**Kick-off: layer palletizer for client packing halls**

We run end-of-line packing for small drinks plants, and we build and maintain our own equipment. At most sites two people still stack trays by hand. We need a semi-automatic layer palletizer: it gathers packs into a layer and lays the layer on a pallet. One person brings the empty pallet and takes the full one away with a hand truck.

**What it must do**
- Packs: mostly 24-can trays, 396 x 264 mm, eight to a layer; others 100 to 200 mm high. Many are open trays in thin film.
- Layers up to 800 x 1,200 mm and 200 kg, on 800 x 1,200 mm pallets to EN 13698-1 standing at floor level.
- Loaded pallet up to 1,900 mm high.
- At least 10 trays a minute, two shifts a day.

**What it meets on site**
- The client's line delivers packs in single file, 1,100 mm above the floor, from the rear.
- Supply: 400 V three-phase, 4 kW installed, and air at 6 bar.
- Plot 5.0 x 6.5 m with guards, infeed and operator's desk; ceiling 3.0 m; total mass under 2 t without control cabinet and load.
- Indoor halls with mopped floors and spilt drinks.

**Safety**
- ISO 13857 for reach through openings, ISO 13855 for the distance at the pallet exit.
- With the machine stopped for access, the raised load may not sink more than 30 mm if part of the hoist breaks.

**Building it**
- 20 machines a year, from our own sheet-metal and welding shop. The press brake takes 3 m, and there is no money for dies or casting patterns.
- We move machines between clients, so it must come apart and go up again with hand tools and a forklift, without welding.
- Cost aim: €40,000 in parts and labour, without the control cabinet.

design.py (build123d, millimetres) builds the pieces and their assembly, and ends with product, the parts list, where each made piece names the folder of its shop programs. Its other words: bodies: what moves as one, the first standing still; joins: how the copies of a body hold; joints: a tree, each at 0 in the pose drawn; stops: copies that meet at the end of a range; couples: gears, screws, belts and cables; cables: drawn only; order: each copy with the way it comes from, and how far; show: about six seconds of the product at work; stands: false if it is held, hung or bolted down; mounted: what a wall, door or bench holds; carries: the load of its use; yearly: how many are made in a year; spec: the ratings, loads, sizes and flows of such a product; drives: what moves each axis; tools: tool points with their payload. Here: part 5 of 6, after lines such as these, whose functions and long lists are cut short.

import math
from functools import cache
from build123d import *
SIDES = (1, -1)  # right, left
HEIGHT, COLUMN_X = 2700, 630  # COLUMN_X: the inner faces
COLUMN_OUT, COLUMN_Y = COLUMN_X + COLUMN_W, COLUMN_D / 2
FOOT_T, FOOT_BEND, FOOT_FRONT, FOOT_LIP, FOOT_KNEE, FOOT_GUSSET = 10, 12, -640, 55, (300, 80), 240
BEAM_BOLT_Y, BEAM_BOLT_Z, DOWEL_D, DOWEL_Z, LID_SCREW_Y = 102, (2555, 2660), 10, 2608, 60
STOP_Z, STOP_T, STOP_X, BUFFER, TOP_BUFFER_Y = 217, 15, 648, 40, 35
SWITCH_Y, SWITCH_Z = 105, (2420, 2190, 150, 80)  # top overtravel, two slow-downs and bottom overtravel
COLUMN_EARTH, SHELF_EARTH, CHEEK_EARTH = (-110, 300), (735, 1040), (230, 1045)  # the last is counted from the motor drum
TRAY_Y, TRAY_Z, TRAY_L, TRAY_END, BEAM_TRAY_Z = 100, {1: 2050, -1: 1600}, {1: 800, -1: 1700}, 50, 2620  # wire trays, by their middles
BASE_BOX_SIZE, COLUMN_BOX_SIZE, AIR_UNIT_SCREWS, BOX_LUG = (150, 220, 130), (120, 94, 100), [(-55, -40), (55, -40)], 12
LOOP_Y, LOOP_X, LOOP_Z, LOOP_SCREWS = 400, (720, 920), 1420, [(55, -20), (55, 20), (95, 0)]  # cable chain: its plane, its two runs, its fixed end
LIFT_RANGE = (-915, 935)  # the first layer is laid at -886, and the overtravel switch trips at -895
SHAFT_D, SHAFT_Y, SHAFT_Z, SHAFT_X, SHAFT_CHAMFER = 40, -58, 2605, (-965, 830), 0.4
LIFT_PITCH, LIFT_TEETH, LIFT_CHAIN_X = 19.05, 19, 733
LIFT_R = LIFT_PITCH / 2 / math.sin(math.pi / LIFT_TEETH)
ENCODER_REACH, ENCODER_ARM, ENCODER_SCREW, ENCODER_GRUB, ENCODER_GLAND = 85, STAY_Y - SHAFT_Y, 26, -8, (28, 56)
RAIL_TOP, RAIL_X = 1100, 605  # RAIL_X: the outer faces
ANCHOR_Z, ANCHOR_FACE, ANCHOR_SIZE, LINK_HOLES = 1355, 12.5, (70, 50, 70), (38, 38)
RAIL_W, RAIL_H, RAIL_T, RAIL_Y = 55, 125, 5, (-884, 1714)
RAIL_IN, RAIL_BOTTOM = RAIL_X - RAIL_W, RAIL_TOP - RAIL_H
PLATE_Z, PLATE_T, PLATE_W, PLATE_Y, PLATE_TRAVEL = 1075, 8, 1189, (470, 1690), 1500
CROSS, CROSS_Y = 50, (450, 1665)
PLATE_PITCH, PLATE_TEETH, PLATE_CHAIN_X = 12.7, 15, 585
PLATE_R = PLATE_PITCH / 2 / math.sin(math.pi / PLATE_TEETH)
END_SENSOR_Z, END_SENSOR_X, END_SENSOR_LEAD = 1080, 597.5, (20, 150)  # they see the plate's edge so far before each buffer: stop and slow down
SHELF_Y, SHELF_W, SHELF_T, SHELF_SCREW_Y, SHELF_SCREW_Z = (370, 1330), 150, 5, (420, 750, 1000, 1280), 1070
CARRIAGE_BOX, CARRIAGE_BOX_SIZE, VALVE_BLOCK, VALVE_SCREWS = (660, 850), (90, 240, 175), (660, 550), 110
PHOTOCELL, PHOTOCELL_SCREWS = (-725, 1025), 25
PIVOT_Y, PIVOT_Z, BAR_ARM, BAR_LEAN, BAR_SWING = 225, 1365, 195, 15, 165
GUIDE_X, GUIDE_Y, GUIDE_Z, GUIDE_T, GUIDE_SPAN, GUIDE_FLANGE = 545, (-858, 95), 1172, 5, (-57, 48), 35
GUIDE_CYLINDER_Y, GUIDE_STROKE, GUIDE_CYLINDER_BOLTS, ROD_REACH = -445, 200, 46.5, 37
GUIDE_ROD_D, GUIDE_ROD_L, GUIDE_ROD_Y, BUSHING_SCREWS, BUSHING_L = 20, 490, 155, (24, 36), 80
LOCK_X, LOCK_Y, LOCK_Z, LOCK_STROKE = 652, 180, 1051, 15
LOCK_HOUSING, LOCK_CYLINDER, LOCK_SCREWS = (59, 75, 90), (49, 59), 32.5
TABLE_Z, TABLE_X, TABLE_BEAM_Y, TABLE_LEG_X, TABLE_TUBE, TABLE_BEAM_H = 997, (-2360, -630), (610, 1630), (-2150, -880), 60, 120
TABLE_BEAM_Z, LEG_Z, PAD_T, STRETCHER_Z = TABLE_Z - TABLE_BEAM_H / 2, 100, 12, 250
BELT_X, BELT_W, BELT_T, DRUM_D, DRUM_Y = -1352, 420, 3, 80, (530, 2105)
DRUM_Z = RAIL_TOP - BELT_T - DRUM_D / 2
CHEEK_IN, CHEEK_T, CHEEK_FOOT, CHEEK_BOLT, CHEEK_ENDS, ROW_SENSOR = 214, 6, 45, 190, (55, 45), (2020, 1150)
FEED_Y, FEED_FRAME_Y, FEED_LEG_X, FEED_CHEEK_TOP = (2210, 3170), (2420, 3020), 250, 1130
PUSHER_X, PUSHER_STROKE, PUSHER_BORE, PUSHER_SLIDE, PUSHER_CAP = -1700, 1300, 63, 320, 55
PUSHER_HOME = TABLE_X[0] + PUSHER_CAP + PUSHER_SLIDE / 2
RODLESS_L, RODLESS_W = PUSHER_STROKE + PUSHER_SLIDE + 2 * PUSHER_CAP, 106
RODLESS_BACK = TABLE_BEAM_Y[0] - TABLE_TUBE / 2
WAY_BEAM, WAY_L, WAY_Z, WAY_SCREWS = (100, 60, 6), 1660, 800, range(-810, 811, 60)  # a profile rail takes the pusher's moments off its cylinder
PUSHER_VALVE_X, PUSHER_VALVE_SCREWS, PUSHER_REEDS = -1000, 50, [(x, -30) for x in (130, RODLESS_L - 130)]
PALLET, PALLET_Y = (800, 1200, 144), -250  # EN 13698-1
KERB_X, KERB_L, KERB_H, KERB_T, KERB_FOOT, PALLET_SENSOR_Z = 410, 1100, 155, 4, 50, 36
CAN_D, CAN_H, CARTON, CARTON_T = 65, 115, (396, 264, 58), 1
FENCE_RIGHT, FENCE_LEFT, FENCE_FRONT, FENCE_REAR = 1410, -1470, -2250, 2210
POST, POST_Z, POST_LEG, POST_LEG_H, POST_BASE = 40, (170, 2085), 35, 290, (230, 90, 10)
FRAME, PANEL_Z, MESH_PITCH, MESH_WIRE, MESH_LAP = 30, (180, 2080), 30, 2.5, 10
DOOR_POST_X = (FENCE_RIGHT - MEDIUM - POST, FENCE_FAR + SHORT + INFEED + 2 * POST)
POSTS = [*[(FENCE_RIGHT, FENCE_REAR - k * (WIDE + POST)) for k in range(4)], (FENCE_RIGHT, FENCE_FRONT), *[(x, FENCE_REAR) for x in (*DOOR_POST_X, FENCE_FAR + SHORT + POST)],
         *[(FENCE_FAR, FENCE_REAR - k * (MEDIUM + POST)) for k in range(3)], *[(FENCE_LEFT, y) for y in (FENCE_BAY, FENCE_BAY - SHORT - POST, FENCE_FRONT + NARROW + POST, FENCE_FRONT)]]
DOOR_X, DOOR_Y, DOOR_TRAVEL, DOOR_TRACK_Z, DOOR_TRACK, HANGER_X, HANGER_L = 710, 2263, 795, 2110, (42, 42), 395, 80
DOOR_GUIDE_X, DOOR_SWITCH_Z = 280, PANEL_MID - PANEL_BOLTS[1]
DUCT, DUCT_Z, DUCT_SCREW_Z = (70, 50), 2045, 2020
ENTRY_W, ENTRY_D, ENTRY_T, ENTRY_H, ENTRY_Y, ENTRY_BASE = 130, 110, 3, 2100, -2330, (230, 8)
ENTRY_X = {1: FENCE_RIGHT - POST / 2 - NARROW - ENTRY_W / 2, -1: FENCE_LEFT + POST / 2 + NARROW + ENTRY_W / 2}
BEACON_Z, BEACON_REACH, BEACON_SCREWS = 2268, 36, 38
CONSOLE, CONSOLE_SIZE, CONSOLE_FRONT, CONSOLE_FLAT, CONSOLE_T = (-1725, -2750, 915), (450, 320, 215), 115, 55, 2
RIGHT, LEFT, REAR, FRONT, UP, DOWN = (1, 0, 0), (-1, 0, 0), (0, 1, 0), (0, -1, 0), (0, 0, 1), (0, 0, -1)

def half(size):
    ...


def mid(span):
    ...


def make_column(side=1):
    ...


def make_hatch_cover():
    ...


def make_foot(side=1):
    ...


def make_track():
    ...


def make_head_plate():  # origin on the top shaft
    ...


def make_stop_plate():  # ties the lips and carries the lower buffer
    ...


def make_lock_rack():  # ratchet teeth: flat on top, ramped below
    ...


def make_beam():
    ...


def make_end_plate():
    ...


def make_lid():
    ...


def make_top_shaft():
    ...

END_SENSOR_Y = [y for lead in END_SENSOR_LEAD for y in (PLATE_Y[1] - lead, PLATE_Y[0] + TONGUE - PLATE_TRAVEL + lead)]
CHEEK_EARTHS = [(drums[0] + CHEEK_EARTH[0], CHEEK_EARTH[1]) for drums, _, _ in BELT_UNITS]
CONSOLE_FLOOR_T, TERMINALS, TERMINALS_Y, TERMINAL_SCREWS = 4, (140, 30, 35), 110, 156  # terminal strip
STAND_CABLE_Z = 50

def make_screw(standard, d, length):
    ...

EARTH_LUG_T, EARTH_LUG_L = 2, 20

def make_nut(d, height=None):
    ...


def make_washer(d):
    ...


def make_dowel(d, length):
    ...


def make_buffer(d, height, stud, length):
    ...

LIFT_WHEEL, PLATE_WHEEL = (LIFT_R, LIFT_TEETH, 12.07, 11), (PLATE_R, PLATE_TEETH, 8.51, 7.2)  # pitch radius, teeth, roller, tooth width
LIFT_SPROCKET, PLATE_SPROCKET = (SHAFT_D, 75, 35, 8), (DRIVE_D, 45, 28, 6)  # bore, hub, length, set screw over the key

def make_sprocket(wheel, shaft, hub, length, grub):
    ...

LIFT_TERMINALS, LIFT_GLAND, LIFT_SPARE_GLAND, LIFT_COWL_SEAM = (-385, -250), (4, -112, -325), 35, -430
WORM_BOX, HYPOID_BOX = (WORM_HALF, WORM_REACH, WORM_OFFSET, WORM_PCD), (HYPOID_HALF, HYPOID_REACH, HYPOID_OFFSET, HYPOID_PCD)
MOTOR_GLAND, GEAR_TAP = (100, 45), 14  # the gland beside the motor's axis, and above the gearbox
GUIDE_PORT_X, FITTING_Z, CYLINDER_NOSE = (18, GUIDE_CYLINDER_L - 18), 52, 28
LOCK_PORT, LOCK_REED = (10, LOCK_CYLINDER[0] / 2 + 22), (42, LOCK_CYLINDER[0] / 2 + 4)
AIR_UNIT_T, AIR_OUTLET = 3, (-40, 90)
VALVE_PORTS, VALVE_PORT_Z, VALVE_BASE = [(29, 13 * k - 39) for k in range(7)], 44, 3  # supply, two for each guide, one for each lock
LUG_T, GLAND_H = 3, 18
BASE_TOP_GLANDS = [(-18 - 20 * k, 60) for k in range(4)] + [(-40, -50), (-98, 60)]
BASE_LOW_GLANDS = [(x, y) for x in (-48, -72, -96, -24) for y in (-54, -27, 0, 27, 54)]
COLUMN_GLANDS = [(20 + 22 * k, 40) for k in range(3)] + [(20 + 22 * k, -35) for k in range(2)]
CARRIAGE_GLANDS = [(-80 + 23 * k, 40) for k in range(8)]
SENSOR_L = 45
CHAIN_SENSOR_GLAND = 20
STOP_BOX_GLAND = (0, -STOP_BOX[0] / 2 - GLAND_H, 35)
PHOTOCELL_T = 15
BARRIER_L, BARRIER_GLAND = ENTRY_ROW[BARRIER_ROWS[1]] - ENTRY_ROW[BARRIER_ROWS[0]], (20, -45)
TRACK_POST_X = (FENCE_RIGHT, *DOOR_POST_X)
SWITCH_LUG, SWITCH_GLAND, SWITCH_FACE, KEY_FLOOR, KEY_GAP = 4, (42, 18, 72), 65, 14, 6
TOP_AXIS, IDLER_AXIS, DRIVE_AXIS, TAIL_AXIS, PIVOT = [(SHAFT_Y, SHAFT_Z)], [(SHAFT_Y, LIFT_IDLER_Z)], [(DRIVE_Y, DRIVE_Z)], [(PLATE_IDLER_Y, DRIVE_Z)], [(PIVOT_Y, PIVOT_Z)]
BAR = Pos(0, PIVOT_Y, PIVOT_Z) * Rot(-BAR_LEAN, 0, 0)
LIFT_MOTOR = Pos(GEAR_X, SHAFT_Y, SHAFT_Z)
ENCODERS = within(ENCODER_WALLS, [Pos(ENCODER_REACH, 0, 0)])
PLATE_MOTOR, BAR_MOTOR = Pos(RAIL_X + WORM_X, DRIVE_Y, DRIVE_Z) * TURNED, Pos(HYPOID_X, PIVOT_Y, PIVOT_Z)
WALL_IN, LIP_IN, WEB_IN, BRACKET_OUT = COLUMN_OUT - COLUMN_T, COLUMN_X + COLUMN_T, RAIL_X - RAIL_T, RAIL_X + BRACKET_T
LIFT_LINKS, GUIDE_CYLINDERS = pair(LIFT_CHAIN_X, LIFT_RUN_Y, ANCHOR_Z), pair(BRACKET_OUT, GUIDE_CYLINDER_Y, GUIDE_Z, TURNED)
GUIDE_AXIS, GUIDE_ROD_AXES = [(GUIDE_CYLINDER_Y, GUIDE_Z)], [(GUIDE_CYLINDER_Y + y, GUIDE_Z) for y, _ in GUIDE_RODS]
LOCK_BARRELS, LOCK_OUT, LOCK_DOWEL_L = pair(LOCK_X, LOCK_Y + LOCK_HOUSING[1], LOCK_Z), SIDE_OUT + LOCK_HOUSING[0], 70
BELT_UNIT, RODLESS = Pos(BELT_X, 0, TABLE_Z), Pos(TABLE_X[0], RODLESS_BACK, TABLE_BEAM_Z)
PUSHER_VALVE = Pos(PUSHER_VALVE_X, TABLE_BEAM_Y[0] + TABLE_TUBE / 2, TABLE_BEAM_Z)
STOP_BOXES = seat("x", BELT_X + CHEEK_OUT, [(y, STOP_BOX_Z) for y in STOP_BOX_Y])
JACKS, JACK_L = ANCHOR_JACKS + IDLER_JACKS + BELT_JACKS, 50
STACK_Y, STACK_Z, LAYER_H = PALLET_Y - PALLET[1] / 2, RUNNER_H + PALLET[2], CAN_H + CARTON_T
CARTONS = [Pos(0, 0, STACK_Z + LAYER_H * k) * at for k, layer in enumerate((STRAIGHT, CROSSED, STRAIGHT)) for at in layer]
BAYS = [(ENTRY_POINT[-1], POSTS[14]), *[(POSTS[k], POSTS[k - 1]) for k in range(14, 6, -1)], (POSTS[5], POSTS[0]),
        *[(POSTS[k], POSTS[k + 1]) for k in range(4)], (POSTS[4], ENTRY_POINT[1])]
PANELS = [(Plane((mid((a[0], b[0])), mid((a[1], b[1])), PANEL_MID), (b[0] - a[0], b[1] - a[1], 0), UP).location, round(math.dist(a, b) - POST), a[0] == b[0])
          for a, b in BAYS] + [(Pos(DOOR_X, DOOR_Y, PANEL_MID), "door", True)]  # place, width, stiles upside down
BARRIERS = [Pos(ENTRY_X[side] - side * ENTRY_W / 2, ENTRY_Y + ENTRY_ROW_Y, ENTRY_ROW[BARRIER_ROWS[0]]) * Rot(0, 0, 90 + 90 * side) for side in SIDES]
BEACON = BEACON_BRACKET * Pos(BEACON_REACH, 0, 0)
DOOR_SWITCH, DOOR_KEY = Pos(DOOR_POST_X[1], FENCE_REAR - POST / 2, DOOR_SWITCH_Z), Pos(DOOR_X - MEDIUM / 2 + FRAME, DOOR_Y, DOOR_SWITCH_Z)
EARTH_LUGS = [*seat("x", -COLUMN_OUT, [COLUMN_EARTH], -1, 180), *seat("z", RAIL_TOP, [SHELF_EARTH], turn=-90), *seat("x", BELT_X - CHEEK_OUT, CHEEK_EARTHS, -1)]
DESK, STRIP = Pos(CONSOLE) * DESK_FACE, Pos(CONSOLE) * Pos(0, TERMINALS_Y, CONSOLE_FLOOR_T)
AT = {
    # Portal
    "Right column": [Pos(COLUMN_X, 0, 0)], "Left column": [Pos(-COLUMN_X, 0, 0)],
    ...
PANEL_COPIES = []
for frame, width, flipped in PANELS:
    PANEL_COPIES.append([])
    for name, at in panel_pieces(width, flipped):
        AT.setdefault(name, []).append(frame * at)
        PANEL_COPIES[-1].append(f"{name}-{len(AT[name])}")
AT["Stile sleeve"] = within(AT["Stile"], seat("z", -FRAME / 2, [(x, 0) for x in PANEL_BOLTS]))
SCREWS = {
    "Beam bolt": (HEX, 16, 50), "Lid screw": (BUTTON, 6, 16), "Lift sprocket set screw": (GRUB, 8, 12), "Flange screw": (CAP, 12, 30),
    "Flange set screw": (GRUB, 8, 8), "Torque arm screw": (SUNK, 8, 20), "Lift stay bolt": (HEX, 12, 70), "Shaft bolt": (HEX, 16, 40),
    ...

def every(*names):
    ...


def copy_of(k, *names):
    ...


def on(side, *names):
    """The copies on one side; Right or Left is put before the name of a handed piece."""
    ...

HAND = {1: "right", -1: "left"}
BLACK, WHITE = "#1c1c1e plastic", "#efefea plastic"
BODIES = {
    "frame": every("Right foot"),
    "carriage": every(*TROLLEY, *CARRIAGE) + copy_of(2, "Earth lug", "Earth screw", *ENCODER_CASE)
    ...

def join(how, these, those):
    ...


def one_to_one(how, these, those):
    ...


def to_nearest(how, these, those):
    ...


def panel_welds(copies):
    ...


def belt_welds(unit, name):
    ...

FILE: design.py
def carton_rests():
    """Each carton stands on the pallet, or on the cans under it."""
    for k, at in enumerate(CARTONS):
        yield [f"Cans-{k + 1}", f"Carton-{k + 1}", "rests"]
        below = [j for j, other in enumerate(CARTONS) if j // 8 == k // 8 - 1 and (other.position - at.position).length < CARTON[1] + 20]
        yield from [[f"Carton-{k + 1}", f"Cans-{j + 1}", "rests"] for j in below] or [[f"Carton-{k + 1}", "Pallet-1", "rests"]]


JOINS = [
    *[weld for side in SIDES for weld in join("weld", on(side, "foot", "Track", "Head plate", "Stop plate", "Lock rack"), on(side, "column"))],
    *one_to_one("weld", "Anchor lug", "Trolley plate"), *to_nearest("press", "Lock dowel", "Side plate"), *join("weld", every("End plate"), ["Beam-1"]),
    *[press for side in SIDES for press in join("press", on(side, "Beam dowel"), on(side, "End plate"))],
    *join("press", every("Lift sprocket key", "Lift gear key"), ["Top shaft-1"]),
    *join("press", ["Plate sprocket key-1", "Worm key-1"], ["Drive shaft-1"]), ["Worm key-2", "Right bar stub-1", "press"],
    *one_to_one("press", "Lift idler ring", "Lift axle"), *one_to_one("press", "Plate idler ring", "Plate axle"),
    *one_to_one("snap", "Lift circlip", "Lift axle"), *one_to_one("snap", "Plate circlip", "Plate axle"),
    *[weld for side in SIDES for weld in join("weld", on(side, "Inner wall", "Backing bar", "Idler lug"), on(side, "rail"))],
    *join("weld", every("Cross tube"), every("Inner wall")),
    *join("weld", every("Bar arm"), ["Bar tube-1"]), ["Right bar stub-1", "Bar arm-1", "weld"], *one_to_one("press", "Bar pin", "Bar arm"),
    *[on(side, "Bar pin", "bar stub") + ["press"] for side in SIDES], *join("clamp", every("Clamp half"), ["Bar tube-1"]),
    *join("press", every("Bar plug"), ["Bar tube-1"]),
    *to_nearest("clamp", "Collar", "Guide rod"),
    *[weld for side in SIDES for weld in join("weld", on(side, "Rod boss"), on(side, "side guide"))],
    *[[leg, f"Table beam-{k % 2 + 1}" if k < 4 else f"Feed beam-{k // 2 - 1}", "weld"] for k, leg in enumerate(every("Table leg"))], *one_to_one("weld", "Leg pad", "Table leg"),
    *[[leg, brace, "weld"] for k, leg in enumerate(every("Table leg")[:4]) for brace in (f"Table tie-{k // 2 + 1}", f"Table stretcher-{k % 2 + 1}")],
    *join("weld", every("Bearer"), every("Table beam")), *join("weld", ["Table leg-1", "Table leg-3"], every("Pusher rail beam")),
    *belt_welds(0, "belt"), *belt_welds(1, "feed"), *join("weld", every("Right belt cheek", "Left belt cheek"), every("Row stop")),
    ["Pusher post-1", "Pusher upright-1", "weld"], ["Door handle-1", PANEL_COPIES[-1][3], "weld"],
    *join("weld", every("Pusher upright", "Pusher arm"), ["Pusher beam-1"]), *join("weld", every("Pusher arm"), ["Pusher blade-1"]),
    *one_to_one("weld", "Ramp", "Runner"), *one_to_one("weld", "Pallet stop", "Runner"), *join("rests", ["Pallet-1"], every("Runner")), *carton_rests(),
    *one_to_one("weld", "Post leg", "Post base"), *one_to_one("weld", "Post leg", "Post"), *one_to_one("press", "Post cap", "Post"),
    *to_nearest("weld", "Post sleeve", "Post"), *[[sleeve, f"Stile-{k // 2 + 1}", "weld"] for k, sleeve in enumerate(every("Stile sleeve"))],
    *[[bracket, f"Post-{POSTS.index((x, FENCE_REAR)) + 1}", "weld"] for bracket, x in zip(every("Track bracket"), TRACK_POST_X)],
    *[weld for copies in PANEL_COPIES for weld in panel_welds(copies)], *one_to_one("weld", "Entrance post", "Entrance base"),
    *join("weld", every("Console base", "Console floor"), ["Console stand-1"]), *join("weld", every("Console floor", "Console side"), ["Console hood-1"]),
    *join("press", every("Clinch nut"), ["Console hood-1"]),
]


# ---- Joints ----
def joint(name, kind, parent, at, axis, span=None, **more):
    return {"name": name, "type": kind, "on": parent, "moves": name if name in BODIES else "carriage", "at": list(at), "axis": list(axis),
            **({"range": list(span)} if span else {}), **more}


def stop(name, at, *between):
    return {"joint": name, "at": at, "between": list(between)}


JOINTS = [
    joint("lift", "slide", "frame", (0, 0, ANCHOR_Z), UP, LIFT_RANGE),
    joint("top shaft", "hinge", "frame", (0, *TOP_AXIS[0]), RIGHT),
    joint("plate", "slide", "carriage", (0, mid(PLATE_Y), PLATE_Z), FRONT, (0, PLATE_TRAVEL)),
    joint("drive shaft", "hinge", "carriage", (0, *DRIVE_AXIS[0]), RIGHT),
    joint("holding bar", "hinge", "carriage", (0, *PIVOT[0]), LEFT, (0, BAR_SWING)),
    *[joint(f"{HAND[side]} lift idler", "hinge", "frame", (side * LIFT_CHAIN_X, *IDLER_AXIS[0]), RIGHT) for side in SIDES],
    *[joint(f"{HAND[side]} plate idler", "hinge", "carriage", (side * PLATE_CHAIN_X, *TAIL_AXIS[0]), RIGHT) for side in SIDES],
    *[joint(f"{HAND[side]} guide", "slide", "carriage", (side * BRACKET_OUT, *GUIDE_AXIS[0]), (-side, 0, 0), (0, GUIDE_STROKE)) for side in SIDES],
    *[joint(f"{HAND[side]} lock", "slide", "carriage", (side * LOCK_X, LOCK_Y, LOCK_Z), FRONT, (0, LOCK_STROKE)) for side in SIDES],
    joint("pusher", "slide", "frame", (PUSHER_HOME, RODLESS_BACK - RODLESS_W / 2, TABLE_BEAM_Z), RIGHT, (0, PUSHER_STROKE)),
    *[joint(name, "hinge", "frame", (BELT_X, y, DRUM_Z), RIGHT) for name, y in zip(("motor drum", "tail drum", "feed drum", "feed tail drum"), DRUM_Y + FEED_Y)],
    joint("door", "slide", "frame", (DOOR_X, DOOR_Y, DOOR_TRACK_Z), RIGHT, (-DOOR_TRAVEL, 0), holds_by="hand"),
]
STOPS = [
    stop("lift", LIFT_RANGE[0], "Trolley block-2", "Lower buffer-1"), stop("lift", LIFT_RANGE[1], "Side plate-1", "Upper buffer-1"),
    stop("plate", 0, "Plate-1", "Plate buffer-3"), stop("plate", PLATE_TRAVEL, "Plate-1", "Plate buffer-1"),
    *[stop(f"{HAND[side]} guide", at, *on(side, "Guide piston", "Guide cylinder")) for side in SIDES for at in (0, GUIDE_STROKE)],
    *[stop(f"{HAND[side]} lock", at, *on(side, "Lock piston", "Lock cylinder")) for side in SIDES for at in (0, LOCK_STROKE)],
    *[stop("pusher", at, "Pusher carriage-1", "Pusher cylinder-1") for at in (0, PUSHER_STROKE)],
    stop("door", -DOOR_TRAVEL, "Hanger-1", "Door track-1"), stop("door", 0, "Hanger-2", "Door track-1"),
]
# The first two are chains between a sprocket and a slide: the ratio is in degrees a millimetre.
COUPLES = [
    {"follows": "top shaft", "drive": "lift", "ratio": math.degrees(1 / LIFT_R), "between": ["Lift sprocket-1", "Lift link-1"], "belt": "Lift chain-1"},
    {"follows": "drive shaft", "drive": "plate", "ratio": math.degrees(1 / PLATE_R), "between": ["Plate sprocket-1", "Plate link-1"], "belt": "Plate chain-1"},
    *[{"follows": f"{HAND[side]} {name.lower()} idler", "drive": shaft, "between": on(side, f"{name} idler", f"{name} sprocket"), "belt": on(side, f"{name} chain")[0]}
      for name, shaft in (("Lift", "top shaft"), ("Plate", "drive shaft")) for side in SIDES],
    {"follows": "tail drum", "drive": "motor drum", "between": ["Tail drum-1", "Motor drum-1"], "belt": "Belt-1"},
    {"follows": "feed tail drum", "drive": "feed drum", "between": ["Tail drum-2", "Feed drum-1"], "belt": "Feed belt-1"},
]
# Motors at 50 Hz, after their gears' losses, with 1.5 times as peak; their brakes act ahead of the gears.
# Air cylinders at 6 bar; the locks' figure is what is left beside their springs.
DRIVES = [
    {"joint": "lift", "by": ["Lift gearmotor-1", "Lift output-1"], "rated": 8250, "peak": 12400, "speed": 250, "brake": True},
    {"joint": "plate", "by": ["Plate gearmotor-1", "Plate output-1"], "rated": 1440, "peak": 2160, "speed": 295, "brake": True},
    {"joint": "holding bar", "by": ["Bar gearmotor-1", "Bar output-1"], "rated": 200, "peak": 300, "speed": 140, "brake": True},
    *[{"joint": f"{HAND[side]} guide", "by": on(side, "Guide cylinder", "Guide piston"), "rated": 1180, "peak": 1180, "speed": 250} for side in SIDES],
    *[{"joint": f"{HAND[side]} lock", "by": on(side, "Lock cylinder", "Lock piston"), "rated": 350, "peak": 350, "speed": 500} for side in SIDES],
    {"joint": "pusher", "by": ["Pusher cylinder-1", "Pusher carriage-1"], "rated": 1870, "peak": 1870, "speed": 250},
    {"joint": "motor drum", "by": ["Motor spindle-1", "Motor drum-1"], "rated": 44, "peak": 66, "speed": 430},
    {"joint": "feed drum", "by": ["Feed spindle-1", "Feed drum-1"], "rated": 20, "peak": 30, "speed": 265},
]


# ---- Order of assembly ----
def put(copies, way=None, travel=0):
    """One step; a piece's name stands for all its copies."""
    copies = [copies] if isinstance(copies, str) else copies
    copies = [copy for name in copies for copy in (every(name) if name in AT else [name])]
    return {"put": copies, **({"from": [round(v, 4) for v in way], "travel": travel} if way else {})}


def along(step, *moves):
    """The same step with several straight moves, from its place outward."""
    return {"put": step["put"], "path": [[round(v, 3) for v in move] for move in moves]}


def drive_in(copies, travel=30):
    """Screws and nuts go in along their own axes: one step for each direction."""
    steps = {}
    for copy in put(copies)["put"]:
        name, k = copy.rsplit("-", 1)
        way = tuple(round(v, 4) for v in Plane(AT[name][int(k) - 1]).z_dir)
        steps.setdefault((name, way), []).append(copy)
    return [put(found, way, SCREWS[name][2] + 2 if name in SCREWS else travel) for (name, way), found in steps.items()]


def group(name, steps, way=None, travel=0, path=None):
    return [{"group": name, "steps": steps}, along(put(f"@{name}"), *path) if path else put(f"@{name}", way, travel)]


def thread_on(*copies):
    return {**put(copies), "in_place": "threaded"}


def jack_steps(*numbers):
    """Each jack screw goes in with its lock nut on it."""
    for k in numbers:
        way = Plane(JACKS[k - 1]).z_dir
        yield from group(f"jack {k}", [put(f"Jack screw-{k}"), put(f"Jack nut-{k}", -way, 40)], way, 32)


def column_steps(side):
    out, inward = (side, 0, 0), (-side, 0, 0)
    idler = [put(on(side, "Lift axle")), put(on(side, "Lift idler", "Lift idler ring"), inward, 25), put(on(side, "Lift circlip"), inward, 8)]
    return [put(on(side, "foot"), UP, 300), put(on(side, "column"), UP, 300), put(on(side, "Stop plate"), UP, HEIGHT), put(on(side, "Track"), UP, HEIGHT),
            put(on(side, "Head plate"), UP, 200), put(on(side, "Lock rack"), REAR, 60), put(on(side, "Lower buffer"), UP, 20),
            *group(f"{HAND[side]} lift idler", idler, path=[(-5 * side, 0, 0), (0, -SHAFT_Y, 0), (-250 * side, 0, 0)]),
            put(on(side, "Lift axle washer"), out, 20), *drive_in(on(side, "Lift axle bolt"))]


def trolley_steps(side):
    out, inward = (side, 0, 0), (-side, 0, 0)
    return [put(on(side, "Trolley plate")), put(on(side, "Anchor lug"), out, 30), put(on(side, "Main roller"), out, 50), *drive_in(on(side, "Main roller nut")),
            put(on(side, "Chain anchor"), out, 50), put(on(side, "Nut plate"), inward, 30), *drive_in(on(side, "Anchor screw")), *jack_steps(1 + (side < 0)),
            put(on(side, "Lift link"), FRONT, 50), *drive_in(on(side, "Lift link screw")),
            put(on(side, "Trolley block"), inward, 60), put(on(side, "Side roller"), REAR, 30), put(on(side, "Side plate"), inward, 60), *drive_in(on(side, "Block bolt"))]


def plate_motor_steps():
    motor = [put(["Plate gearmotor", "Plate output"]), put("Worm arm", LEFT, 30), *drive_in("Worm arm screw")]
    return [put("Worm key-1", DOWN, 20), *group("plate gearmotor", motor, RIGHT, 130), put("Worm stay", REAR, 80), *drive_in("Worm stay screw"), put("Worm stay nut", LEFT, 15)]


def bar_steps():
    """The bar comes in askew behind the left side plate, its welded stub first, and swings into line."""
    askew, clamps = 8, every("Clamp half")
    bar = [put("Bar tube"), put("Bar arm-1", RIGHT, 30), put("Bar arm-2", LEFT, 30), put("Right bar stub", RIGHT, 30), *drive_in("Bar plug"),
           put(clamps[:3], BAR_REAR, 40), put(clamps[3:], BAR_FRONT, 40), put("Board", BAR_REAR, 40), *drive_in("Clamp screw"),
           put(on(1, "Pivot bearing", "Pivot insert"), RIGHT, 280)]
    aside, into_place = group("holding bar", bar, path=[Vector(-250, 0, 0).rotate(Axis.Z, -askew), (0, 0, 400)])
    motor = [put(["Bar gearmotor", "Bar output"]), put("Bar motor bracket", LEFT, 30), *drive_in("Bar motor screw")]
    return [put(on(-1, "Pivot bearing", "Pivot insert"), RIGHT, 40), aside, {**into_place, "turn": {"at": [RAIL_X, PIVOT_Y + 30, PIVOT_Z], "axis": list(UP), "angle": -askew}},
            *drive_in("Pivot bearing screw"), put("Left bar stub", LEFT, 170), put("Bar pin", BAR_REAR, 60), *drive_in("Pivot set screw"),
            put("Worm key-2", BAR_UP, 20), *group("bar gearmotor", motor, RIGHT, 230), *drive_in("Bar bracket bolt"), put("Encoder stub-2", LEFT, 20), *encoder_steps(2, LEFT)]


def encoder_steps(k, way):
    unit = [put(copy_of(k, "Encoder", "Encoder hub")), put(f"Encoder bracket-{k}", Plane(ENCODERS[k - 1]).y_dir, 100), *drive_in(f"Encoder screw-{k}")]
    return [*group(f"encoder {k}", unit, way, 60), *drive_in(copy_of(k, "Encoder set screw", "Encoder bracket bolt"))]


def lock_steps(side):
    lock = [put(on(side, "Lock cylinder", "Lock piston")), put(on(side, "Lock bolt"), FRONT, 30), put(on(side, "Lock housing"), FRONT, 90), *drive_in(on(side, "Lock cylinder screw"))]
    return [*group(f"{HAND[side]} lock", lock, REAR, 150), *drive_in(on(side, "Lock dowel"), LOCK_DOWEL_L + 2), *drive_in(on(side, "Lock housing bolt", "Lock top bolt"))]


def belt_steps(unit, name, motor, belt):
    k, two = unit + 1, lambda piece, skip=0: every(piece)[skip + 2 * unit:skip + 2 * unit + 2]
    (right_lug, left_lug), (right_block, left_block) = two("Belt lug"), two("Tension block", 2)
    return [put(f"Right {name} cheek"), put(every("Bed tie")[3 * unit:3 * unit + 3], LEFT, 30), put(f"{name.title()} bed", UP, 60), put(f"Left {name} cheek", LEFT, 60),
            put(right_lug, RIGHT, 30), put(left_lug, LEFT, 30), *[put("Row stop", UP, 30)] * (unit == 0), put([f"{motor} spindle", f"{motor} drum"], UP, 130),
            put(f"Keeper-{k}", UP, 80), *drive_in([f"Drum screw-{k}", *two("Keeper screw")]), put(copy_of(k, "Tail spindle", "Tail drum"), REAR, 100),
            put(right_block, RIGHT, 30), put(left_block, LEFT, 30), *drive_in(two("Take-up bolt")), thread_on(belt), *jack_steps(5 + 2 * unit, 6 + 2 * unit),
            put(copy_of(k, "Stop box", "Stop head"), RIGHT, 30), *drive_in(two("Stop box screw"))]


def foot_steps(*numbers):
    return [step for k in numbers for step in group(f"table foot {k}", [put(f"Levelling foot-{k}"), put(f"Foot nut-{k}", UP, 60)], DOWN, 50)]


def trestle_steps(k):
    legs = (2 * k + 3, 2 * k + 4)
    return group(f"trestle {k}", [put(f"Feed beam-{k}"), *[put([f"{name}-{n}" for n in legs], DOWN, 50) for name in ("Table leg", "Leg pad")], *foot_steps(*legs)], UP, 50)


def rail_steps(side):
    out = (side, 0, 0)
    idler = [put(on(side, "Plate axle")), put(on(side, "Plate idler", "Plate idler ring"), (-side, 0, 0), 25), put(on(side, "Plate circlip"), (-side, 0, 0), 8)]
    return [put(on(side, "Idler lug"), out, 30), put(on(side, "Wear strip"), FRONT, RAIL_Y[1] - RAIL_Y[0]), *drive_in(on(side, "Wear strip screw")),
            put(on(side, "Plate sprocket"), REAR, 300), put(on(side, "Plate roller"), out, 80), *drive_in(on(side, "Plate roller washer", "Plate roller nut")),
            *group(f"{HAND[side]} plate idler", idler, FRONT, 100), put(f"Tension block-{1 + (side < 0)}", out, 30), put(on(side, "Plate axle washer"), out, 20),
            *drive_in(on(side, "Plate axle bolt")), *jack_steps(3 + (side < 0)),
            put(on(side, "Guide strip"), REAR, RAIL_Y[1] - RAIL_Y[0]), *drive_in(on(side, "Strip screw")),
            put(on(side, "Drive bearing", "Drive insert"), (-side, 0, 0), 40), *drive_in(on(side, "Drive bearing screw"))]


def guide_steps(side):
    out, inward = (side, 0, 0), (-side, 0, 0)
    guide = [put(on(side, "side guide")), put(on(side, "Rod boss"), out, 40), put(on(side, "Guide rod"), out, 40), *drive_in(on(side, "Guide rod screw"))]
    unit = [put(on(side, "Guide bracket")), put(on(side, "Bushing"), out, 30), *drive_in(on(side, "Bushing screw")), put(on(side, "Guide cylinder", "Guide piston"), out, 100),
            *drive_in(on(side, "Guide cylinder screw")), put(on(side, "Piston nut"), inward, 40)]
    return [*group(f"{HAND[side]} guide cylinder", unit, out, 100), *drive_in(on(side, "Bracket bolt")), *group(f"{HAND[side]} guide", guide, inward, GUIDE_ROD_L + 10),
            put(on(side, "Collar"), out, 150), *drive_in(on(side, "Collar screw"))]


def panel_steps(k, way, travel, *more):
    copies, behind = PANEL_COPIES[k], tuple(Plane(PANELS[k][0]).y_dir)
    sleeves = drive_in(every("Stile sleeve")[4 * k:4 * k + 4], FRAME + 5)
    return group(f"panel {k + 1}", [put(copies[0]), *[put(copy, behind, 60) for copy in copies[2:4] + copies[1:2] + copies[4:]], *sleeves, *more], way, travel)


def fence_steps(*names):
    """Bolts and nuts come from inside the cell, two at a time; their x axis points into it."""
    for name in names:
        for k in range(0, len(AT[name]), 2):
            at = Plane(AT[name][k])
            yield along(put(every(name)[k:k + 2]), at.z_dir * (SCREWS[name][2] + 2 if name in SCREWS else 30), at.x_dir * 60)


def cap_steps(k, copy, buffer, way):
    return group(f"end cap {k}", [put(copy), put(buffer, (0, -way[1], 0), 15)], way, 50)


BAR_UP, BAR_REAR, DESK_UP = tuple(Plane(BAR).z_dir), tuple(Plane(BAR).y_dir), tuple(Plane(DESK).z_dir)
BAR_FRONT = tuple(-v for v in BAR_REAR)
ORDER = [
    *column_steps(1), *column_steps(-1),
    *[step for side in SIDES for step in group(f"{HAND[side]} trolley", trolley_steps(side), UP, HEIGHT - RAIL_BOTTOM + 20)],
    put("Chain sensor-1", LEFT, 200), put("Chain sensor-2", RIGHT, 200), *drive_in("Chain sensor screw"),
    *group("beam", [put("Beam"), put("End plate-1", RIGHT, 30), put("End plate-2", LEFT, 30), *drive_in("Upper buffer")], UP, 250),
    *drive_in(["Beam dowel", "Beam bolt", "Beam washer", "Beam nut"]),
    put("Lift sprocket", UP, 170),
    *group("top shaft", [put("Top shaft"), put("Lift sprocket key", UP, 20), put("Encoder stub-1", RIGHT, 20)], LEFT, 1900),
    *[put(on(side, "Flange bearing", "Flange insert"), (side, 0, 0), 220) for side in SIDES],
    *drive_in(["Flange screw", "Flange set screw", "Lift sprocket set screw"]), thread_on("Lift chain"), put("Lift gear key", UP, 20),
    *group("lift gearmotor", [put(["Lift gearmotor", "Lift output"]), put("Torque arm", RIGHT, 20), *drive_in("Torque arm screw")], LEFT, 170),
    put("Lift stay", REAR, 80), *drive_in(["Lift stay bolt", "Shaft washer", "Shaft bolt", "Shaft cover", "Cover screw"]),
    *encoder_steps(1, RIGHT), put("Lid", UP, 50), *drive_in("Lid screw"),
    *group("carriage frame", [
        put("Right rail"), put("Backing bar-1", LEFT, 60), put("Inner wall-1", LEFT, 60), put("Cross tube", LEFT, 60), put("Inner wall-2", LEFT, 60),
        *group("left rail", [put("Left rail"), put("Backing bar-2", RIGHT, 60)], LEFT, 80), *rail_steps(1), *rail_steps(-1),
        *group("drive shaft", [put("Drive shaft"), put("Plate sprocket key-1", DOWN, 20)], RIGHT, 1250), put("Plate sprocket key-2", LEFT, 60),
        *drive_in(["Plate sprocket set screw", "Drive set screw"]), thread_on("Plate chain"), put("Plate link", FRONT, RAIL_Y[1] - RAIL_Y[0]),
    ], path=[(0, 0, -RAIL_H - 25), (0, 1300, 0)]),
    *drive_in("Frame bolt"), *lock_steps(1), *lock_steps(-1), *plate_motor_steps(),
    *group("plate", [put("Plate"), put("Drive block", DOWN, 30), *drive_in("Plate link screw")], FRONT, RAIL_Y[1] - RAIL_Y[0]), *drive_in("Lug screw"),
    *cap_steps(1, "Right end cap-1", "Plate buffer-1", FRONT), *cap_steps(2, "Left end cap-1", "Plate buffer-2", FRONT),
    *cap_steps(3, "Left end cap-2", "Plate buffer-3", REAR), *cap_steps(4, "Right end cap-2", "Plate buffer-4", REAR), *drive_in("Cap screw"),
    *bar_steps(), *guide_steps(1), *guide_steps(-1), *drive_in(["Hatch cover", "Hatch screw"]),
    put("End sensor", RIGHT, 30), put("End sensor nut", RIGHT, 60), put("Shelf", RIGHT, 60), *drive_in("Shelf screw"),
    put(["Carriage box", "Valve block", "Moving loop end"], UP, 50), put("Photocell", LEFT, 30), put("Reflector", RIGHT, 30), put("Lift switch", LEFT, 12),
    *drive_in(["Shelf fitting screw", "Photocell screw", "Reflector screw", "Lift switch screw"]),
    put(["Loop bracket", "Column box", "Tray-1"], RIGHT, 200), put("Tray-2", REAR, 80), put(["Long tray", "Base box", "Air unit"], LEFT, 20), put("Fixed loop end", UP, 100),
    *drive_in(["Loop bracket screw", "Loop end screw", "Tray screw", "Box screw"]),
    *group("table", [
        put("Table beam-1"), put(["Table leg-1", "Table leg-3"], DOWN, 50), put("Table stretcher-1", FRONT, 80), put(["Bearer", "Table tie"], UP, 70),
        put("Table beam-2", REAR, 150), put(["Table leg-2", "Table leg-4"], REAR, 80), put("Table stretcher-2", REAR, 80), put(every("Leg pad")[:4], DOWN, 30),
        put("Pusher rail beam", FRONT, 50), *foot_steps(1, 2, 3, 4), put("Pusher rail", FRONT, 30), *drive_in("Pusher rail screw"), put("Pusher block", LEFT, 400),
        put("Pusher valve", REAR, 40), put(["Pusher cylinder", "Pusher carriage"], FRONT, 150), *drive_in("Pusher valve screw"),
        put("Pusher cylinder screw", REAR, TABLE_TUBE + 25),
        put("Deck", UP, 60), *drive_in("Deck screw"),
        *group("belt unit", [*belt_steps(0, "belt", "Motor", "Belt"), put("Row sensor", LEFT, 30), put("Row sensor nut", LEFT, 60)], UP, 150),
        put(every("Belt unit screw")[:4], DOWN, TABLE_BEAM_H + 15),
        *group("pusher", [put("Pusher beam"), put("Pusher upright", FRONT, 30), put("Pusher post", FRONT, 30), put("Pusher arm", RIGHT, 30), put("Pusher blade", RIGHT, 40)], UP, 450),
        *drive_in(["Pusher block screw", "Upright screw"]),
    ], LEFT, 300),
    put(["Runner", "Pallet guide"], FRONT, 1500), put("Ramp", FRONT, 50), put("Pallet stop", REAR, 50), put("Pallet sensor", LEFT, 30), put("Pallet sensor nut", LEFT, 60),
    put("Pallet", FRONT, 1500), *[put(every(name)[k:k + 8], UP, 130) for k in range(0, len(CARTONS), 8) for name in ("Carton", "Cans")],
    put("Post base", UP, 50), put("Post leg", UP, 50), put("Post", UP, 150), *drive_in("Post sleeve", POST + 5), put("Track bracket", REAR, 50), put("Post cap", UP, 20),
    put("Entrance base", UP, 50), put("Entrance post", UP, 50),
    *[step for k in range(len(BAYS)) for step in panel_steps(k, -Plane(PANELS[k][0]).y_dir, 100)],
    *fence_steps("Long fence bolt", "Fence bolt", "Entrance bolt", "Fence nut"),
    along(put("Infill"), (0, -20, 0), (0, 0, 750)), *drive_in("Infill screw", 15), *trestle_steps(1), *trestle_steps(2),
    *group("feed unit", [*belt_steps(1, "feed", "Feed", "Feed belt"), put("Tunnel", UP, 60), *drive_in("Tunnel screw")], path=[(0, 100, 0), (0, 0, 300)]),
    put(every("Belt unit screw")[4:], DOWN, TABLE_BEAM_H + 15), *drive_in(["Earth lug", "Earth screw"]),
    put("Duct", RIGHT, 50), put("Door switch", FRONT, 60), put(["Door track", "Hanger"], REAR, 100), *drive_in(["Duct screw", "Door switch bolt", "Door track screw", "Interlock nut-1"]),
    *panel_steps(len(BAYS), DOWN, 50, put("Door handle", REAR, 30)), *drive_in("Hanger nut"), put("Door guide", LEFT, 120),
    put("Door key", FRONT, 50), *drive_in(["Door key bolt", "Interlock nut-2"]),
    put("Light barrier-1", LEFT, 50), put("Light barrier-2", RIGHT, 50), *drive_in("Barrier screw"),
    *group("beacon", [put("Beacon bracket"), put(["Beacon base", "Red lamp", "Clear lamp"], UP, 30), *drive_in("Beacon screw")], UP, 150), *drive_in(["Beacon bracket screw", "Beacon bracket nut"]),
    put("Console base", UP, 50), put("Console stand", UP, 50), put("Console floor", UP, 50),
    *group("console hood", [put("Console hood"), put("Clinch nut", tuple(-v for v in DESK_UP), 10)], UP, 50),
    put("Console side-1", RIGHT, 30), put("Console side-2", LEFT, 30), *drive_in("Gland-1"),
    *[along(put(name), (0, 0, 20), (0, -TERMINALS_Y, 0), (0, 0, CONSOLE_SIZE[2])) for name in ("Terminal strip", "Terminal screw")],
    *group("fascia", [put("Fascia"), put(["Touch panel", "Touch glass"], DESK_UP, 50), put(["Lit button", "Button", "Stop button"], DESK_UP, 50),
                      *drive_in("Touch panel screw"), put("Button nut", tuple(-v for v in DESK_UP), 50)], DESK_UP, 60),
    *drive_in("Fascia screw"),
]

def cable(d, finish, body, *points):
    """Straight lengths on one body, with bends of four diameters' radius."""
    path = [Vector(p) for p in points]
    ways = [(b - a).normalized() for a, b in zip(path, path[1:])]
    through = [(path[0], ways[0])]
    for corner, a, b in zip(path[1:], ways, ways[1:]):
        reach = 4 * d * math.tan(math.radians(a.get_angle(b)) / 2)
        through += [(corner - a * reach, a), (corner + b * reach, b)]
    return {"d": d, "finish": finish, "through": [[body, [round(v, 2) for v in at], [round(v, 4) for v in way]] for at, way in [*through, (path[-1], ways[-1])]]}


def legs(start, *moves):
    """Points of a run from start; each move names the coordinates that change."""
    points = [tuple(start)]
    for move in moves:
        points.append(tuple(move.get(axis, old) for axis, old in zip("xyz", points[-1])))
    return points


def to(**coordinates):
    return coordinates


def at_point(point):
    return dict(zip("xyz", point))


def where(frame, *point):
    return tuple((frame * Pos(*point)).position)


POWER, SIGNAL, AIR, EARTH, ORANGE = "#26282b plastic", "#85888c plastic", "#2f7fe0 plastic", "#6fae2e plastic", "#f08a50 plastic"
POWER_D, SIGNAL_D, MOTOR_D, LEAD_D, AIR_D = 12, 10, 9, 5, 8
TRAY_LANES = {"encoder": (19, -21), "signal": (19, 0), "air": (40, -18), "power": (40, 3), "lift": (19, 21), "switch": (40, 21)}  # from the wall, and across
UNDER_RAIL, SHELF_EDGE, LOOP_APEX = RAIL_BOTTOM - 8, RAIL_X + SHELF_W + 8, 2100


def base_gland(k, top=False):
    x, y = (BASE_TOP_GLANDS if top else BASE_LOW_GLANDS)[k]
    return where(AT["Base box"][0], x, y, (BASE_BOX_SIZE[1] / 2 + GLAND_H) * (1 if top else -1))


def column_gland(k, way):
    return where(AT["Column box"][0], *COLUMN_GLANDS[k], way * (COLUMN_BOX_SIZE[1] / 2 + GLAND_H))


def carriage_gland(k, row=0):
    return where(AT["Carriage box"][0], CARRIAGE_BOX_SIZE[0] / 2 + GLAND_H, CARRIAGE_GLANDS[k][0], CARRIAGE_GLANDS[k][1] + 50 * row)


def valve_port(k):
    return where(AT["Valve block"][0], *VALVE_PORTS[k], VALVE_PORT_Z)


def tail(name, k=0):
    return where(AT[name][k], 0, 0, SENSOR_L + 4)


def into_tray(lane):
    depth, across_tray = TRAY_LANES[lane]
    return [to(z=655), to(x=-COLUMN_OUT - depth, y=TRAY_Y + across_tray, z=735)]


def over_beam(lane, down=True):
    depth, across_tray = TRAY_LANES[lane]
    up = [to(z=2465), to(y=COLUMN_Y + depth, z=2540), to(z=BEAM_TRAY_Z + across_tray)]
    return up + [to(x=COLUMN_OUT + depth), to(z=2540), to(y=TRAY_Y + across_tray, z=2465)] * down


def into_column_box(k):
    x, y, z = column_gland(k, 1)
    return [to(z=z + 140), to(x=x, y=y, z=z + 40), to(z=z)]


def into_loop(k):
    return [to(z=LOOP_Z - 150 - 20 * k), to(x=LOOP_X[1], y=COLUMN_Y - 10), to(y=LOOP_Y + 18 * (k - 1)), to(z=LOOP_Z + 40)]


def loop_strand(y):
    """The cable chain, drawn as two strands side by side."""
    (moving, fixed), top = LOOP_X, LOOP_APEX - (LOOP_X[1] - LOOP_X[0]) / 2
    return {"d": 30, "finish": BLACK, "through": [["frame", [fixed, y, LOOP_Z + 40], list(UP)], ["frame", [fixed, y, top], list(UP)],
                                                  ["carriage", [moving, y, top], list(DOWN)], ["carriage", [moving, y, RAIL_TOP + 100], list(DOWN)]]}


def out_of_loop(k):
    return LOOP_X[0], LOOP_Y + 18 * (k - 1), RAIL_TOP + 100


def forward(side, lane):
    """From the shelf's edge to a lane under the right rail, or along the cross tube to one under the left rail."""
    x = RAIL_IN + 20 + 8 * lane
    return [to(z=UNDER_RAIL), to(x=x)] if side > 0 else [to(z=RAIL_BOTTOM + 60), to(y=CROSS_Y[0] + 8 * lane, z=UNDER_RAIL), to(x=-x)]


def up_to_guide(side, lane, end):
    return [to(y=GUIDE_CYLINDER_Y + 45 + 10 * lane), to(x=side * (COLUMN_X + 100)), to(z=end[2]), to(x=end[0]), at_point(end)]


def on_floor(k, d, *moves):
    return cable(d, POWER if d > LEAD_D else SIGNAL, "frame", *legs(base_gland(k), to(z=d / 2 + 1), *moves))


def switch_lead(k, gland, way, *detour):
    """Round the column's rear face to the column box; the lower two dip under the lock rack."""
    x, y, z = column_gland(gland, way)
    return cable(LEAD_D, SIGNAL, "frame", *legs((COLUMN_X - 4, SWITCH_Y + 16, SWITCH_Z[k]), *(detour or [to(y=COLUMN_Y + 6)]), to(x=COLUMN_OUT - 20 - 8 * k, y=COLUMN_Y + 6),
                                                to(z=z + way * (60 + 10 * k)), to(x=x + 60), to(y=y), to(x=x), to(z=z)))


def chain_sensor_lead(k, side, *moves):
    depth, across_tray = TRAY_LANES["switch"]
    return cable(LEAD_D, SIGNAL, "frame", *legs(where(AT["Chain sensor"][k], CHAIN_SENSOR_GLAND, 0, 0), to(x=side * (COLUMN_OUT + 65)), to(y=TRAY_Y + across_tray), to(z=2380),
                                                to(x=side * (COLUMN_OUT + depth), z=2300), *moves))


def to_lock(side, lane, y, rise):
    return [*forward(side, lane), to(y=LOCK_Y + 178 + 8 * lane), to(x=side * LOCK_X), to(z=LOCK_Z + rise + 45), to(y=LOCK_Y + LOCK_HOUSING[1] + y), to(z=LOCK_Z + rise)]


def to_drum(y, motor):
    """Up beside the left cheek, and into the hollow spindle."""
    return [to(x=BELT_X - 300, y=y), to(z=DRUM_Z), to(y=motor), to(x=BELT_X - CHEEK_IN + 20)]


def up_to_reed(k):
    return [to(z=REED_ENTRY[k][2] - 24), to(y=REED_ENTRY[k][1]), at_point(REED_ENTRY[k])]


def earth_lead(k, body, start, *moves):
    """Ends in line with its lug's barrel."""
    before, end = (where(EARTH_LUGS[k], EARTH_LUG_L + reach, 0, 3) for reach in (40, 0))
    return cable(4, EARTH, body, *legs(start, *moves, at_point(before), at_point(end)))


def desk_lead(k, at, depth, cores, beside=0):
    """A lead from the back of a button or the touch panel to the terminal strip."""
    x, y, z = where(STRIP, 15 * k - 60, 0, TERMINALS[2])
    return cable(3 + cores / 2, SIGNAL, "frame", where(at, beside, 0, -depth), where(at, beside, 0, -depth - 20), (x, y, z + 25), (x, y, z))


LIFT_ENTRY = where(LIFT_MOTOR, *LIFT_GLAND)
PLATE_ENTRY, BAR_ENTRY = (where(motor, MOTOR_GLAND[0], offset, reach + MOTOR_GLAND[1]) for motor, (_, reach, offset, _) in ((PLATE_MOTOR, WORM_BOX), (BAR_MOTOR, HYPOID_BOX)))
ENCODER_ENTRY, STOP_ENTRY = [where(at, *ENCODER_GLAND, 0) for at in ENCODERS], [where(at, *STOP_BOX_GLAND) for at in STOP_BOXES]
DESK_LEADS = [*[(at, 45, 4) for at in AT["Lit button"]], *[(at, 45, 2) for at in AT["Button"]], (AT["Stop button"][0], 45, 4),
              (AT["Touch panel"][0], 38, 3, -30), (AT["Touch panel"][0], 38, 4, 30)]  # place, depth, cores; the panel has one for 24 V and one for data
AIR_OUT = where(AT["Air unit"][0], *AIR_OUTLET, 0)
BARRIER_ENTRY = [where(barrier, BARRIER_GLAND[0], 0, BARRIER_GLAND[1]) for barrier in BARRIERS]
DOOR_ENTRY, REED_ENTRY = where(DOOR_SWITCH, *SWITCH_GLAND), [where(RODLESS, *at, -RODLESS_W / 2 - 5) for at in PUSHER_REEDS]
PUSHER_PORTS = [where(PUSHER_VALVE, x, 13, -34) for x in (-14, 0, 14)]

# Supply, from the cabinet through the base box's two keyed sockets; the cabinet holds isolator, a breaker for each branch, PLC, inverters, braking resistor and safety relay:
#   400 V 3~, 16 A, 3.8 kW of motors: inverter 2.2 kW, 5.6 A (8.4 A peak), to the lift motor and its brake: cable 4G1.5 + 2 x 0.75 up the left tray;
#     two inverters 0.55 kW, 1.6 A (2.4 A peak), to the plate and bar motors and their brakes: cable 12G1.5 over the beam, through column box,
#     cable chain and carriage box; inverter 0.37 kW, 1.2 A, to the row belt's drum motor and contactor, 0.4 A, to the feed belt's: cables 4G1
#     on the floor and through the hollow spindles. Each brake has its own contactor output.
#   24 V DC, 5 A: lift encoder (SSI input, own cable over the beam); two lift slow-down switches (PLC inputs, column box); bar encoder (SSI input, screened pairs),
#     the plate's two slow-down and two end switches, 0.1 A each): cable 25 x 0.5
#     to the carriage box; row and pallet sensors, pusher reed switches and valve, dump valve with pressure switch and signal tower: one cable each
#     from the base box; console: cable 18 x 0.5 with two screened pairs to its terminal strip, and from there four cores to each lit button (contact and lamp),
#     two to each plain one, four to the stop button, and to the touch panel three for its supply and two pairs for its data link.
#   The three emergency stops, the light barrier, the door switch and the two slack-chain switches feed the safety relay in two channels, on four cores each;
#     the lift's two overtravel switches feed it too. It cuts the inverters' torque and the feed belt's contactor, drops the brakes and dumps the air,
#     so that the locks' springs throw their bolts. It is reset at the console, outside the fence.
#     A safety timer frees the rear door's lock 3 s after a stop, over two more cores in the door switch's lead.
#   Earth: each motor through its cable; the portal, the carriage and both belt units each by a 4 mm2 wire to a lug of its own.
#   Air, 6 bar: service unit to the pusher valve, and through the cable chain to the valve terminal.
CABLES = [
    cable(MOTOR_D, POWER, "frame", *legs(base_gland(3, True), *into_tray("lift"), to(z=LIFT_ENTRY[2]), to(x=-COLUMN_OUT - 6, y=LIFT_ENTRY[1]), at_point(LIFT_ENTRY))),
    cable(7, SIGNAL, "frame", *legs(base_gland(0, True), *into_tray("encoder"), *over_beam("encoder", False), to(x=ENCODER_ENTRY[0][0], z=SHAFT_Z), at_point(ENCODER_ENTRY[0]))),
    cable(SIGNAL_D, SIGNAL, "frame", *legs(base_gland(1, True), *into_tray("signal"), *over_beam("signal"), *into_column_box(0))),
    cable(POWER_D, POWER, "frame", *legs(base_gland(2, True), *into_tray("power"), *over_beam("power"), *into_column_box(1))),
    cable(AIR_D, AIR, "frame", *legs(AIR_OUT, to(y=TRAY_Y + TRAY_LANES["air"][1] + 1), *over_beam("air"), *into_loop(2))),
    cable(SIGNAL_D, SIGNAL, "frame", *legs(column_gland(0, -1), *into_loop(0))),
    cable(POWER_D, POWER, "frame", *legs(column_gland(1, -1), *into_loop(1))),
    switch_lead(0, 3, 1), switch_lead(1, 4, 1), switch_lead(2, 4, -1, to(y=COLUMN_Y + 13), to(z=28)), switch_lead(3, 2, -1, to(y=COLUMN_Y + 6), to(z=36)),
    chain_sensor_lead(0, 1, *into_column_box(2)),
    chain_sensor_lead(1, -1, to(z=735), {**at_point(base_gland(5, True)), "z": 655}, at_point(base_gland(5, True))),
    *[loop_strand(LOOP_Y + y) for y in half(32)],
    cable(SIGNAL_D, SIGNAL, "carriage", *legs(out_of_loop(0), to(z=RAIL_TOP + 22), to(x=740, y=600), to(x=795, y=680, z=RAIL_TOP + 40), to(y=carriage_gland(1)[1]), at_point(carriage_gland(1)))),
    cable(POWER_D, POWER, "carriage", *legs(out_of_loop(1), to(z=RAIL_TOP + 8), to(y=600), to(x=780, y=680, z=RAIL_TOP + 40), to(y=carriage_gland(0)[1]), at_point(carriage_gland(0)))),
    cable(AIR_D, AIR, "carriage", *legs(out_of_loop(2), to(z=RAIL_TOP + 20), to(x=SHELF_EDGE + 20, y=460), to(z=RAIL_TOP + 90), to(x=valve_port(0)[0], y=valve_port(0)[1]), at_point(valve_port(0)))),
    cable(MOTOR_D, POWER, "carriage", *legs(carriage_gland(0, 1), to(x=800), to(x=BAR_ENTRY[0], y=480), to(y=BAR_ENTRY[1]), at_point(BAR_ENTRY))),
    cable(MOTOR_D, POWER, "carriage", *legs(carriage_gland(2, 1), to(x=785), to(z=RAIL_TOP - 45), to(x=PLATE_ENTRY[0], y=1000), to(y=PLATE_ENTRY[1]), at_point(PLATE_ENTRY))),
    cable(LEAD_D, SIGNAL, "carriage", *legs(carriage_gland(1, 1), to(x=748), to(z=RAIL_TOP + 135), to(y=700), to(x=VALVE_BLOCK[0] - 23, y=VALVE_BLOCK[1] + 21), to(z=RAIL_TOP + 92))),
    *[cable(LEAD_D, SIGNAL, "carriage", *legs(carriage_gland(2 + row, row), to(x=SHELF_EDGE + 8 * row), to(z=END_SENSOR_Z), to(x=700 - 10 * row), to(y=END_SENSOR_Y[2 * row]),
                                              at_point(tail("End sensor", 2 * row)))) for row in (0, 1)],
    *[cable(LEAD_D, SIGNAL, "carriage", *legs(carriage_gland(3 + row, row), to(x=SHELF_EDGE + 8 * row), *forward(1, 5 * row), to(y=END_SENSOR_Y[2 * row + 1]), to(x=690),
                                              to(z=END_SENSOR_Z), at_point(tail("End sensor", 2 * row + 1)))) for row in (0, 1)],
    cable(7, SIGNAL, "carriage", *legs(carriage_gland(6, 1), to(x=SHELF_EDGE + 8), *forward(-1, 0), to(y=LOCK_Y + 150), to(x=ENCODER_ENTRY[1][0]), to(z=ENCODER_ENTRY[1][2] - 70),
                                       to(y=ENCODER_ENTRY[1][1]), at_point(ENCODER_ENTRY[1]))),
    cable(LEAD_D, ORANGE, "carriage", *legs(carriage_gland(4), to(x=SHELF_EDGE), *forward(1, 4), to(y=PHOTOCELL[0] - 75), to(x=RAIL_IN - PHOTOCELL_T / 2 - 1), to(z=PHOTOCELL[1] + 6), to(y=PHOTOCELL[0] - 38))),
    *[cable(LEAD_D, SIGNAL, "carriage", *legs(carriage_gland(5 + k), to(x=SHELF_EDGE), *forward(side, 3), *up_to_guide(side, 3, where(GUIDE_CYLINDERS[k], 62, side * 3, 35))))
      for k, side in enumerate(SIDES)],
    *[cable(AIR_D, AIR, "carriage", *legs(valve_port(1 + 2 * k + lane), to(z=RAIL_TOP + 90), to(x=SHELF_EDGE), *forward(side, 1 + lane),
                                          *up_to_guide(side, 1 + lane, where(GUIDE_CYLINDERS[k], x, side * 8, FITTING_Z - 8))))
      for k, side in enumerate(SIDES) for lane, x in enumerate(GUIDE_PORT_X)],
    *[cable(AIR_D, AIR, "carriage", *legs(valve_port(5 + k), to(z=RAIL_TOP + 90), to(x=SHELF_EDGE), *to_lock(side, -1, *LOCK_PORT))) for k, side in enumerate(SIDES)],
    *[cable(LEAD_D, SIGNAL, "carriage", *legs(carriage_gland(7 - 2 * row, row), to(x=SHELF_EDGE + 8 * row), *to_lock(side, -2, *LOCK_REED))) for row, side in ((1, 1), (0, -1))],
    on_floor(9, MOTOR_D, to(x=-1000, y=400), *to_drum(720, DRUM_Y[0])),
    on_floor(4, MOTOR_D, to(x=-980, y=420), to(x=BELT_X - 300, y=1900), *to_drum(FEED_Y[0] + 90, FEED_Y[0])),
    *[on_floor(gland, 6, to(x=-965 + 10 * k, y=440), to(x=x + 15 * k, y=1500), to(x=x, y=y), to(z=z)) for k, (gland, (x, y, z)) in enumerate(zip((12, 17), STOP_ENTRY))],
    on_floor(8, LEAD_D, to(x=-1020, y=380), to(x=BELT_X - 320, y=720), to(y=ROW_SENSOR[0]), to(z=ROW_SENSOR[1]), at_point(tail("Row sensor"))),
    on_floor(3, LEAD_D, to(y=720), to(z=TABLE_BEAM_Z), to(y=PUSHER_PORTS[0][1]), to(x=PUSHER_VALVE_X + 80)),
    on_floor(13, LEAD_D, to(x=-1080, y=360), to(x=-1400, y=700), to(x=REED_ENTRY[0][0]), *up_to_reed(0)),
    on_floor(11, LEAD_D, to(x=-820, y=150), to(y=700), to(z=300), to(x=REED_ENTRY[1][0], z=450), *up_to_reed(1)),
    earth_lead(0, "frame", base_gland(10), to(z=COLUMN_EARTH[1]), to(y=COLUMN_EARTH[0] - EARTH_LUG_L - 40)),
    earth_lead(1, "carriage", carriage_gland(7, 1), to(x=748), to(y=SHELF_EARTH[1] - EARTH_LUG_L - 40)),
    *[earth_lead(2 + k, "frame", base_gland(14 + 5 * k), to(z=3), to(x=-1040, y=370), to(x=BELT_X - 340 - 10 * k, y=720), to(y=y + EARTH_LUG_L + 40), to(z=z))
      for k, (y, z) in enumerate(CHEEK_EARTHS)],
    on_floor(0, LEAD_D, to(y=FOOT_FRONT - 40), to(x=-KERB_X - 170), to(y=PALLET_Y), to(x=-KERB_X - 90, z=PALLET_SENSOR_Z), at_point(tail("Pallet sensor"))),
    on_floor(1, LEAD_D, to(x=-900, y=-200), to(x=BARRIER_ENTRY[1][0], y=ENTRY_Y + 260), to(y=BARRIER_ENTRY[1][1], z=60), at_point(BARRIER_ENTRY[1])),
    on_floor(5, LEAD_D, to(x=-920, y=-200), to(x=ENTRY_X[-1], y=ENTRY_Y + 260), to(x=BEACON.position.X, y=BEACON.position.Y, z=60), to(z=BEACON_Z - 22)),
    on_floor(6, POWER_D, to(x=-1000, y=-200), to(x=-1300, y=ENTRY_Y + 260), to(y=ENTRY_Y - 150), to(x=CONSOLE[0], y=CONSOLE[1] + 280), to(y=CONSOLE[1] + 150, z=STAND_CABLE_Z),
             to(y=CONSOLE[1]), to(z=STRIP.position.Z + 22), at_point(where(STRIP, 0, -TERMINALS[1] / 2, 22))),
    *[desk_lead(k, *lead) for k, lead in enumerate(DESK_LEADS)],
    on_floor(2, LEAD_D, to(x=-810, y=200), to(y=FENCE_REAR - 200), to(x=DOOR_POST_X[1] - 70), to(y=FENCE_REAR - 45), to(z=DOOR_SWITCH_Z + 120),
             to(x=DOOR_ENTRY[0]), to(y=DOOR_ENTRY[1]), at_point(DOOR_ENTRY)),
    on_floor(7, LEAD_D, to(x=-980, y=200), to(y=FENCE_REAR - 180), to(x=DOOR_POST_X[1] - 80), to(y=DOOR_Y + 25), to(z=DOOR_TRACK_Z + 15), to(x=FENCE_RIGHT + 55), to(z=DUCT_Z + 25),
             to(y=FENCE_FRONT - 45), to(x=FENCE_RIGHT, z=ENTRY_H + 25), to(x=ENTRY_X[1], y=ENTRY_Y + ENTRY_D / 2), to(z=120),
             to(y=ENTRY_Y + ENTRY_D + 40), to(x=BARRIER_ENTRY[0][0]), to(y=BARRIER_ENTRY[0][1]), at_point(BARRIER_ENTRY[0])),
    cable(AIR_D, AIR, "frame", *legs(where(AT["Air unit"][0], -64, 40, 0), to(x=-COLUMN_OUT - 170), to(z=WAY_Z - 110), to(y=400), to(x=PUSHER_PORTS[1][0], y=PUSHER_PORTS[1][1]), at_point(PUSHER_PORTS[1]))),
    *[cable(AIR_D, AIR, "frame", *legs(port, to(z=WAY_Z - 80), to(y=RODLESS_BACK - 60), to(x=TABLE_X[0] + x), to(z=TABLE_BEAM_Z - RODLESS_W / 2 - 18)))
      for port, x in zip(PUSHER_PORTS[::2], (25, RODLESS_L - 25))],
    cable(LEAD_D, SIGNAL, "frame", *legs(where(AT["Air unit"][0], -52, 53, 48), to(x=-COLUMN_OUT - 90), to(z=700), to(y=base_gland(4, True)[1]), to(x=base_gland(4, True)[0]), at_point(base_gland(4, True)))),
]
LAY_HEIGHT, SQUARED = STACK_Z + 3 * LAYER_H + 20 - PLATE_Z, GUIDE_X - PALLET[0] / 2
BAR_HOLDS = 158  # the plate always runs from end to end; the board, set by its encoder, stops the layer where this pattern lies on the pallet

if __name__ == "__main__":
    assembly = Compound(children=[
        *[at * make_column(1) for at in AT["Right column"]],  # Right column
        *[at * make_column(-1) for at in AT["Left column"]],  # Left column
        *[at * make_foot(1) for at in AT["Right foot"]],  # Right foot
        *[at * make_foot(-1) for at in AT["Left foot"]],  # Left foot
        *[at * make_track() for at in AT["Track"]],  # Track
        *[at * make_head_plate() for at in AT["Head plate"]],  # Head plate
        *[at * make_stop_plate() for at in AT["Stop plate"]],  # Stop plate
        *[at * make_lock_rack() for at in AT["Lock rack"]],  # Lock rack
        *[at * make_hatch_cover() for at in AT["Hatch cover"]],  # Hatch cover
        *[at * make_screw(*SCREWS["Hatch screw"]) for at in AT["Hatch screw"]],  # Hatch screw
        *[at * make_beam() for at in AT["Beam"]],  # Beam
        *[at * make_end_plate() for at in AT["End plate"]],  # End plate
        *[at * make_dowel(DOWEL_D, 24) for at in AT["Beam dowel"]],  # Beam dowel
        *[at * make_screw(*SCREWS["Beam bolt"]) for at in AT["Beam bolt"]],  # Beam bolt
        *[at * make_washer(16) for at in AT["Beam washer"]],  # Beam washer
        *[at * make_nut(16) for at in AT["Beam nut"]],  # Beam nut
        *[at * make_lid() for at in AT["Lid"]],  # Lid
        *[at * make_screw(*SCREWS["Lid screw"]) for at in AT["Lid screw"]],  # Lid screw
        *[at * make_buffer(BUFFER, BUFFER, 8, 16) for at in AT["Lower buffer"]],  # Lower buffer
        *[at * make_buffer(BUFFER, BUFFER, 8, 16) for at in AT["Upper buffer"]],  # Upper buffer
        *[at * make_top_shaft() for at in AT["Top shaft"]],  # Top shaft
        *[at * make_sprocket(LIFT_WHEEL, *LIFT_SPROCKET) for at in AT["Lift sprocket"]],  # Lift sprocket
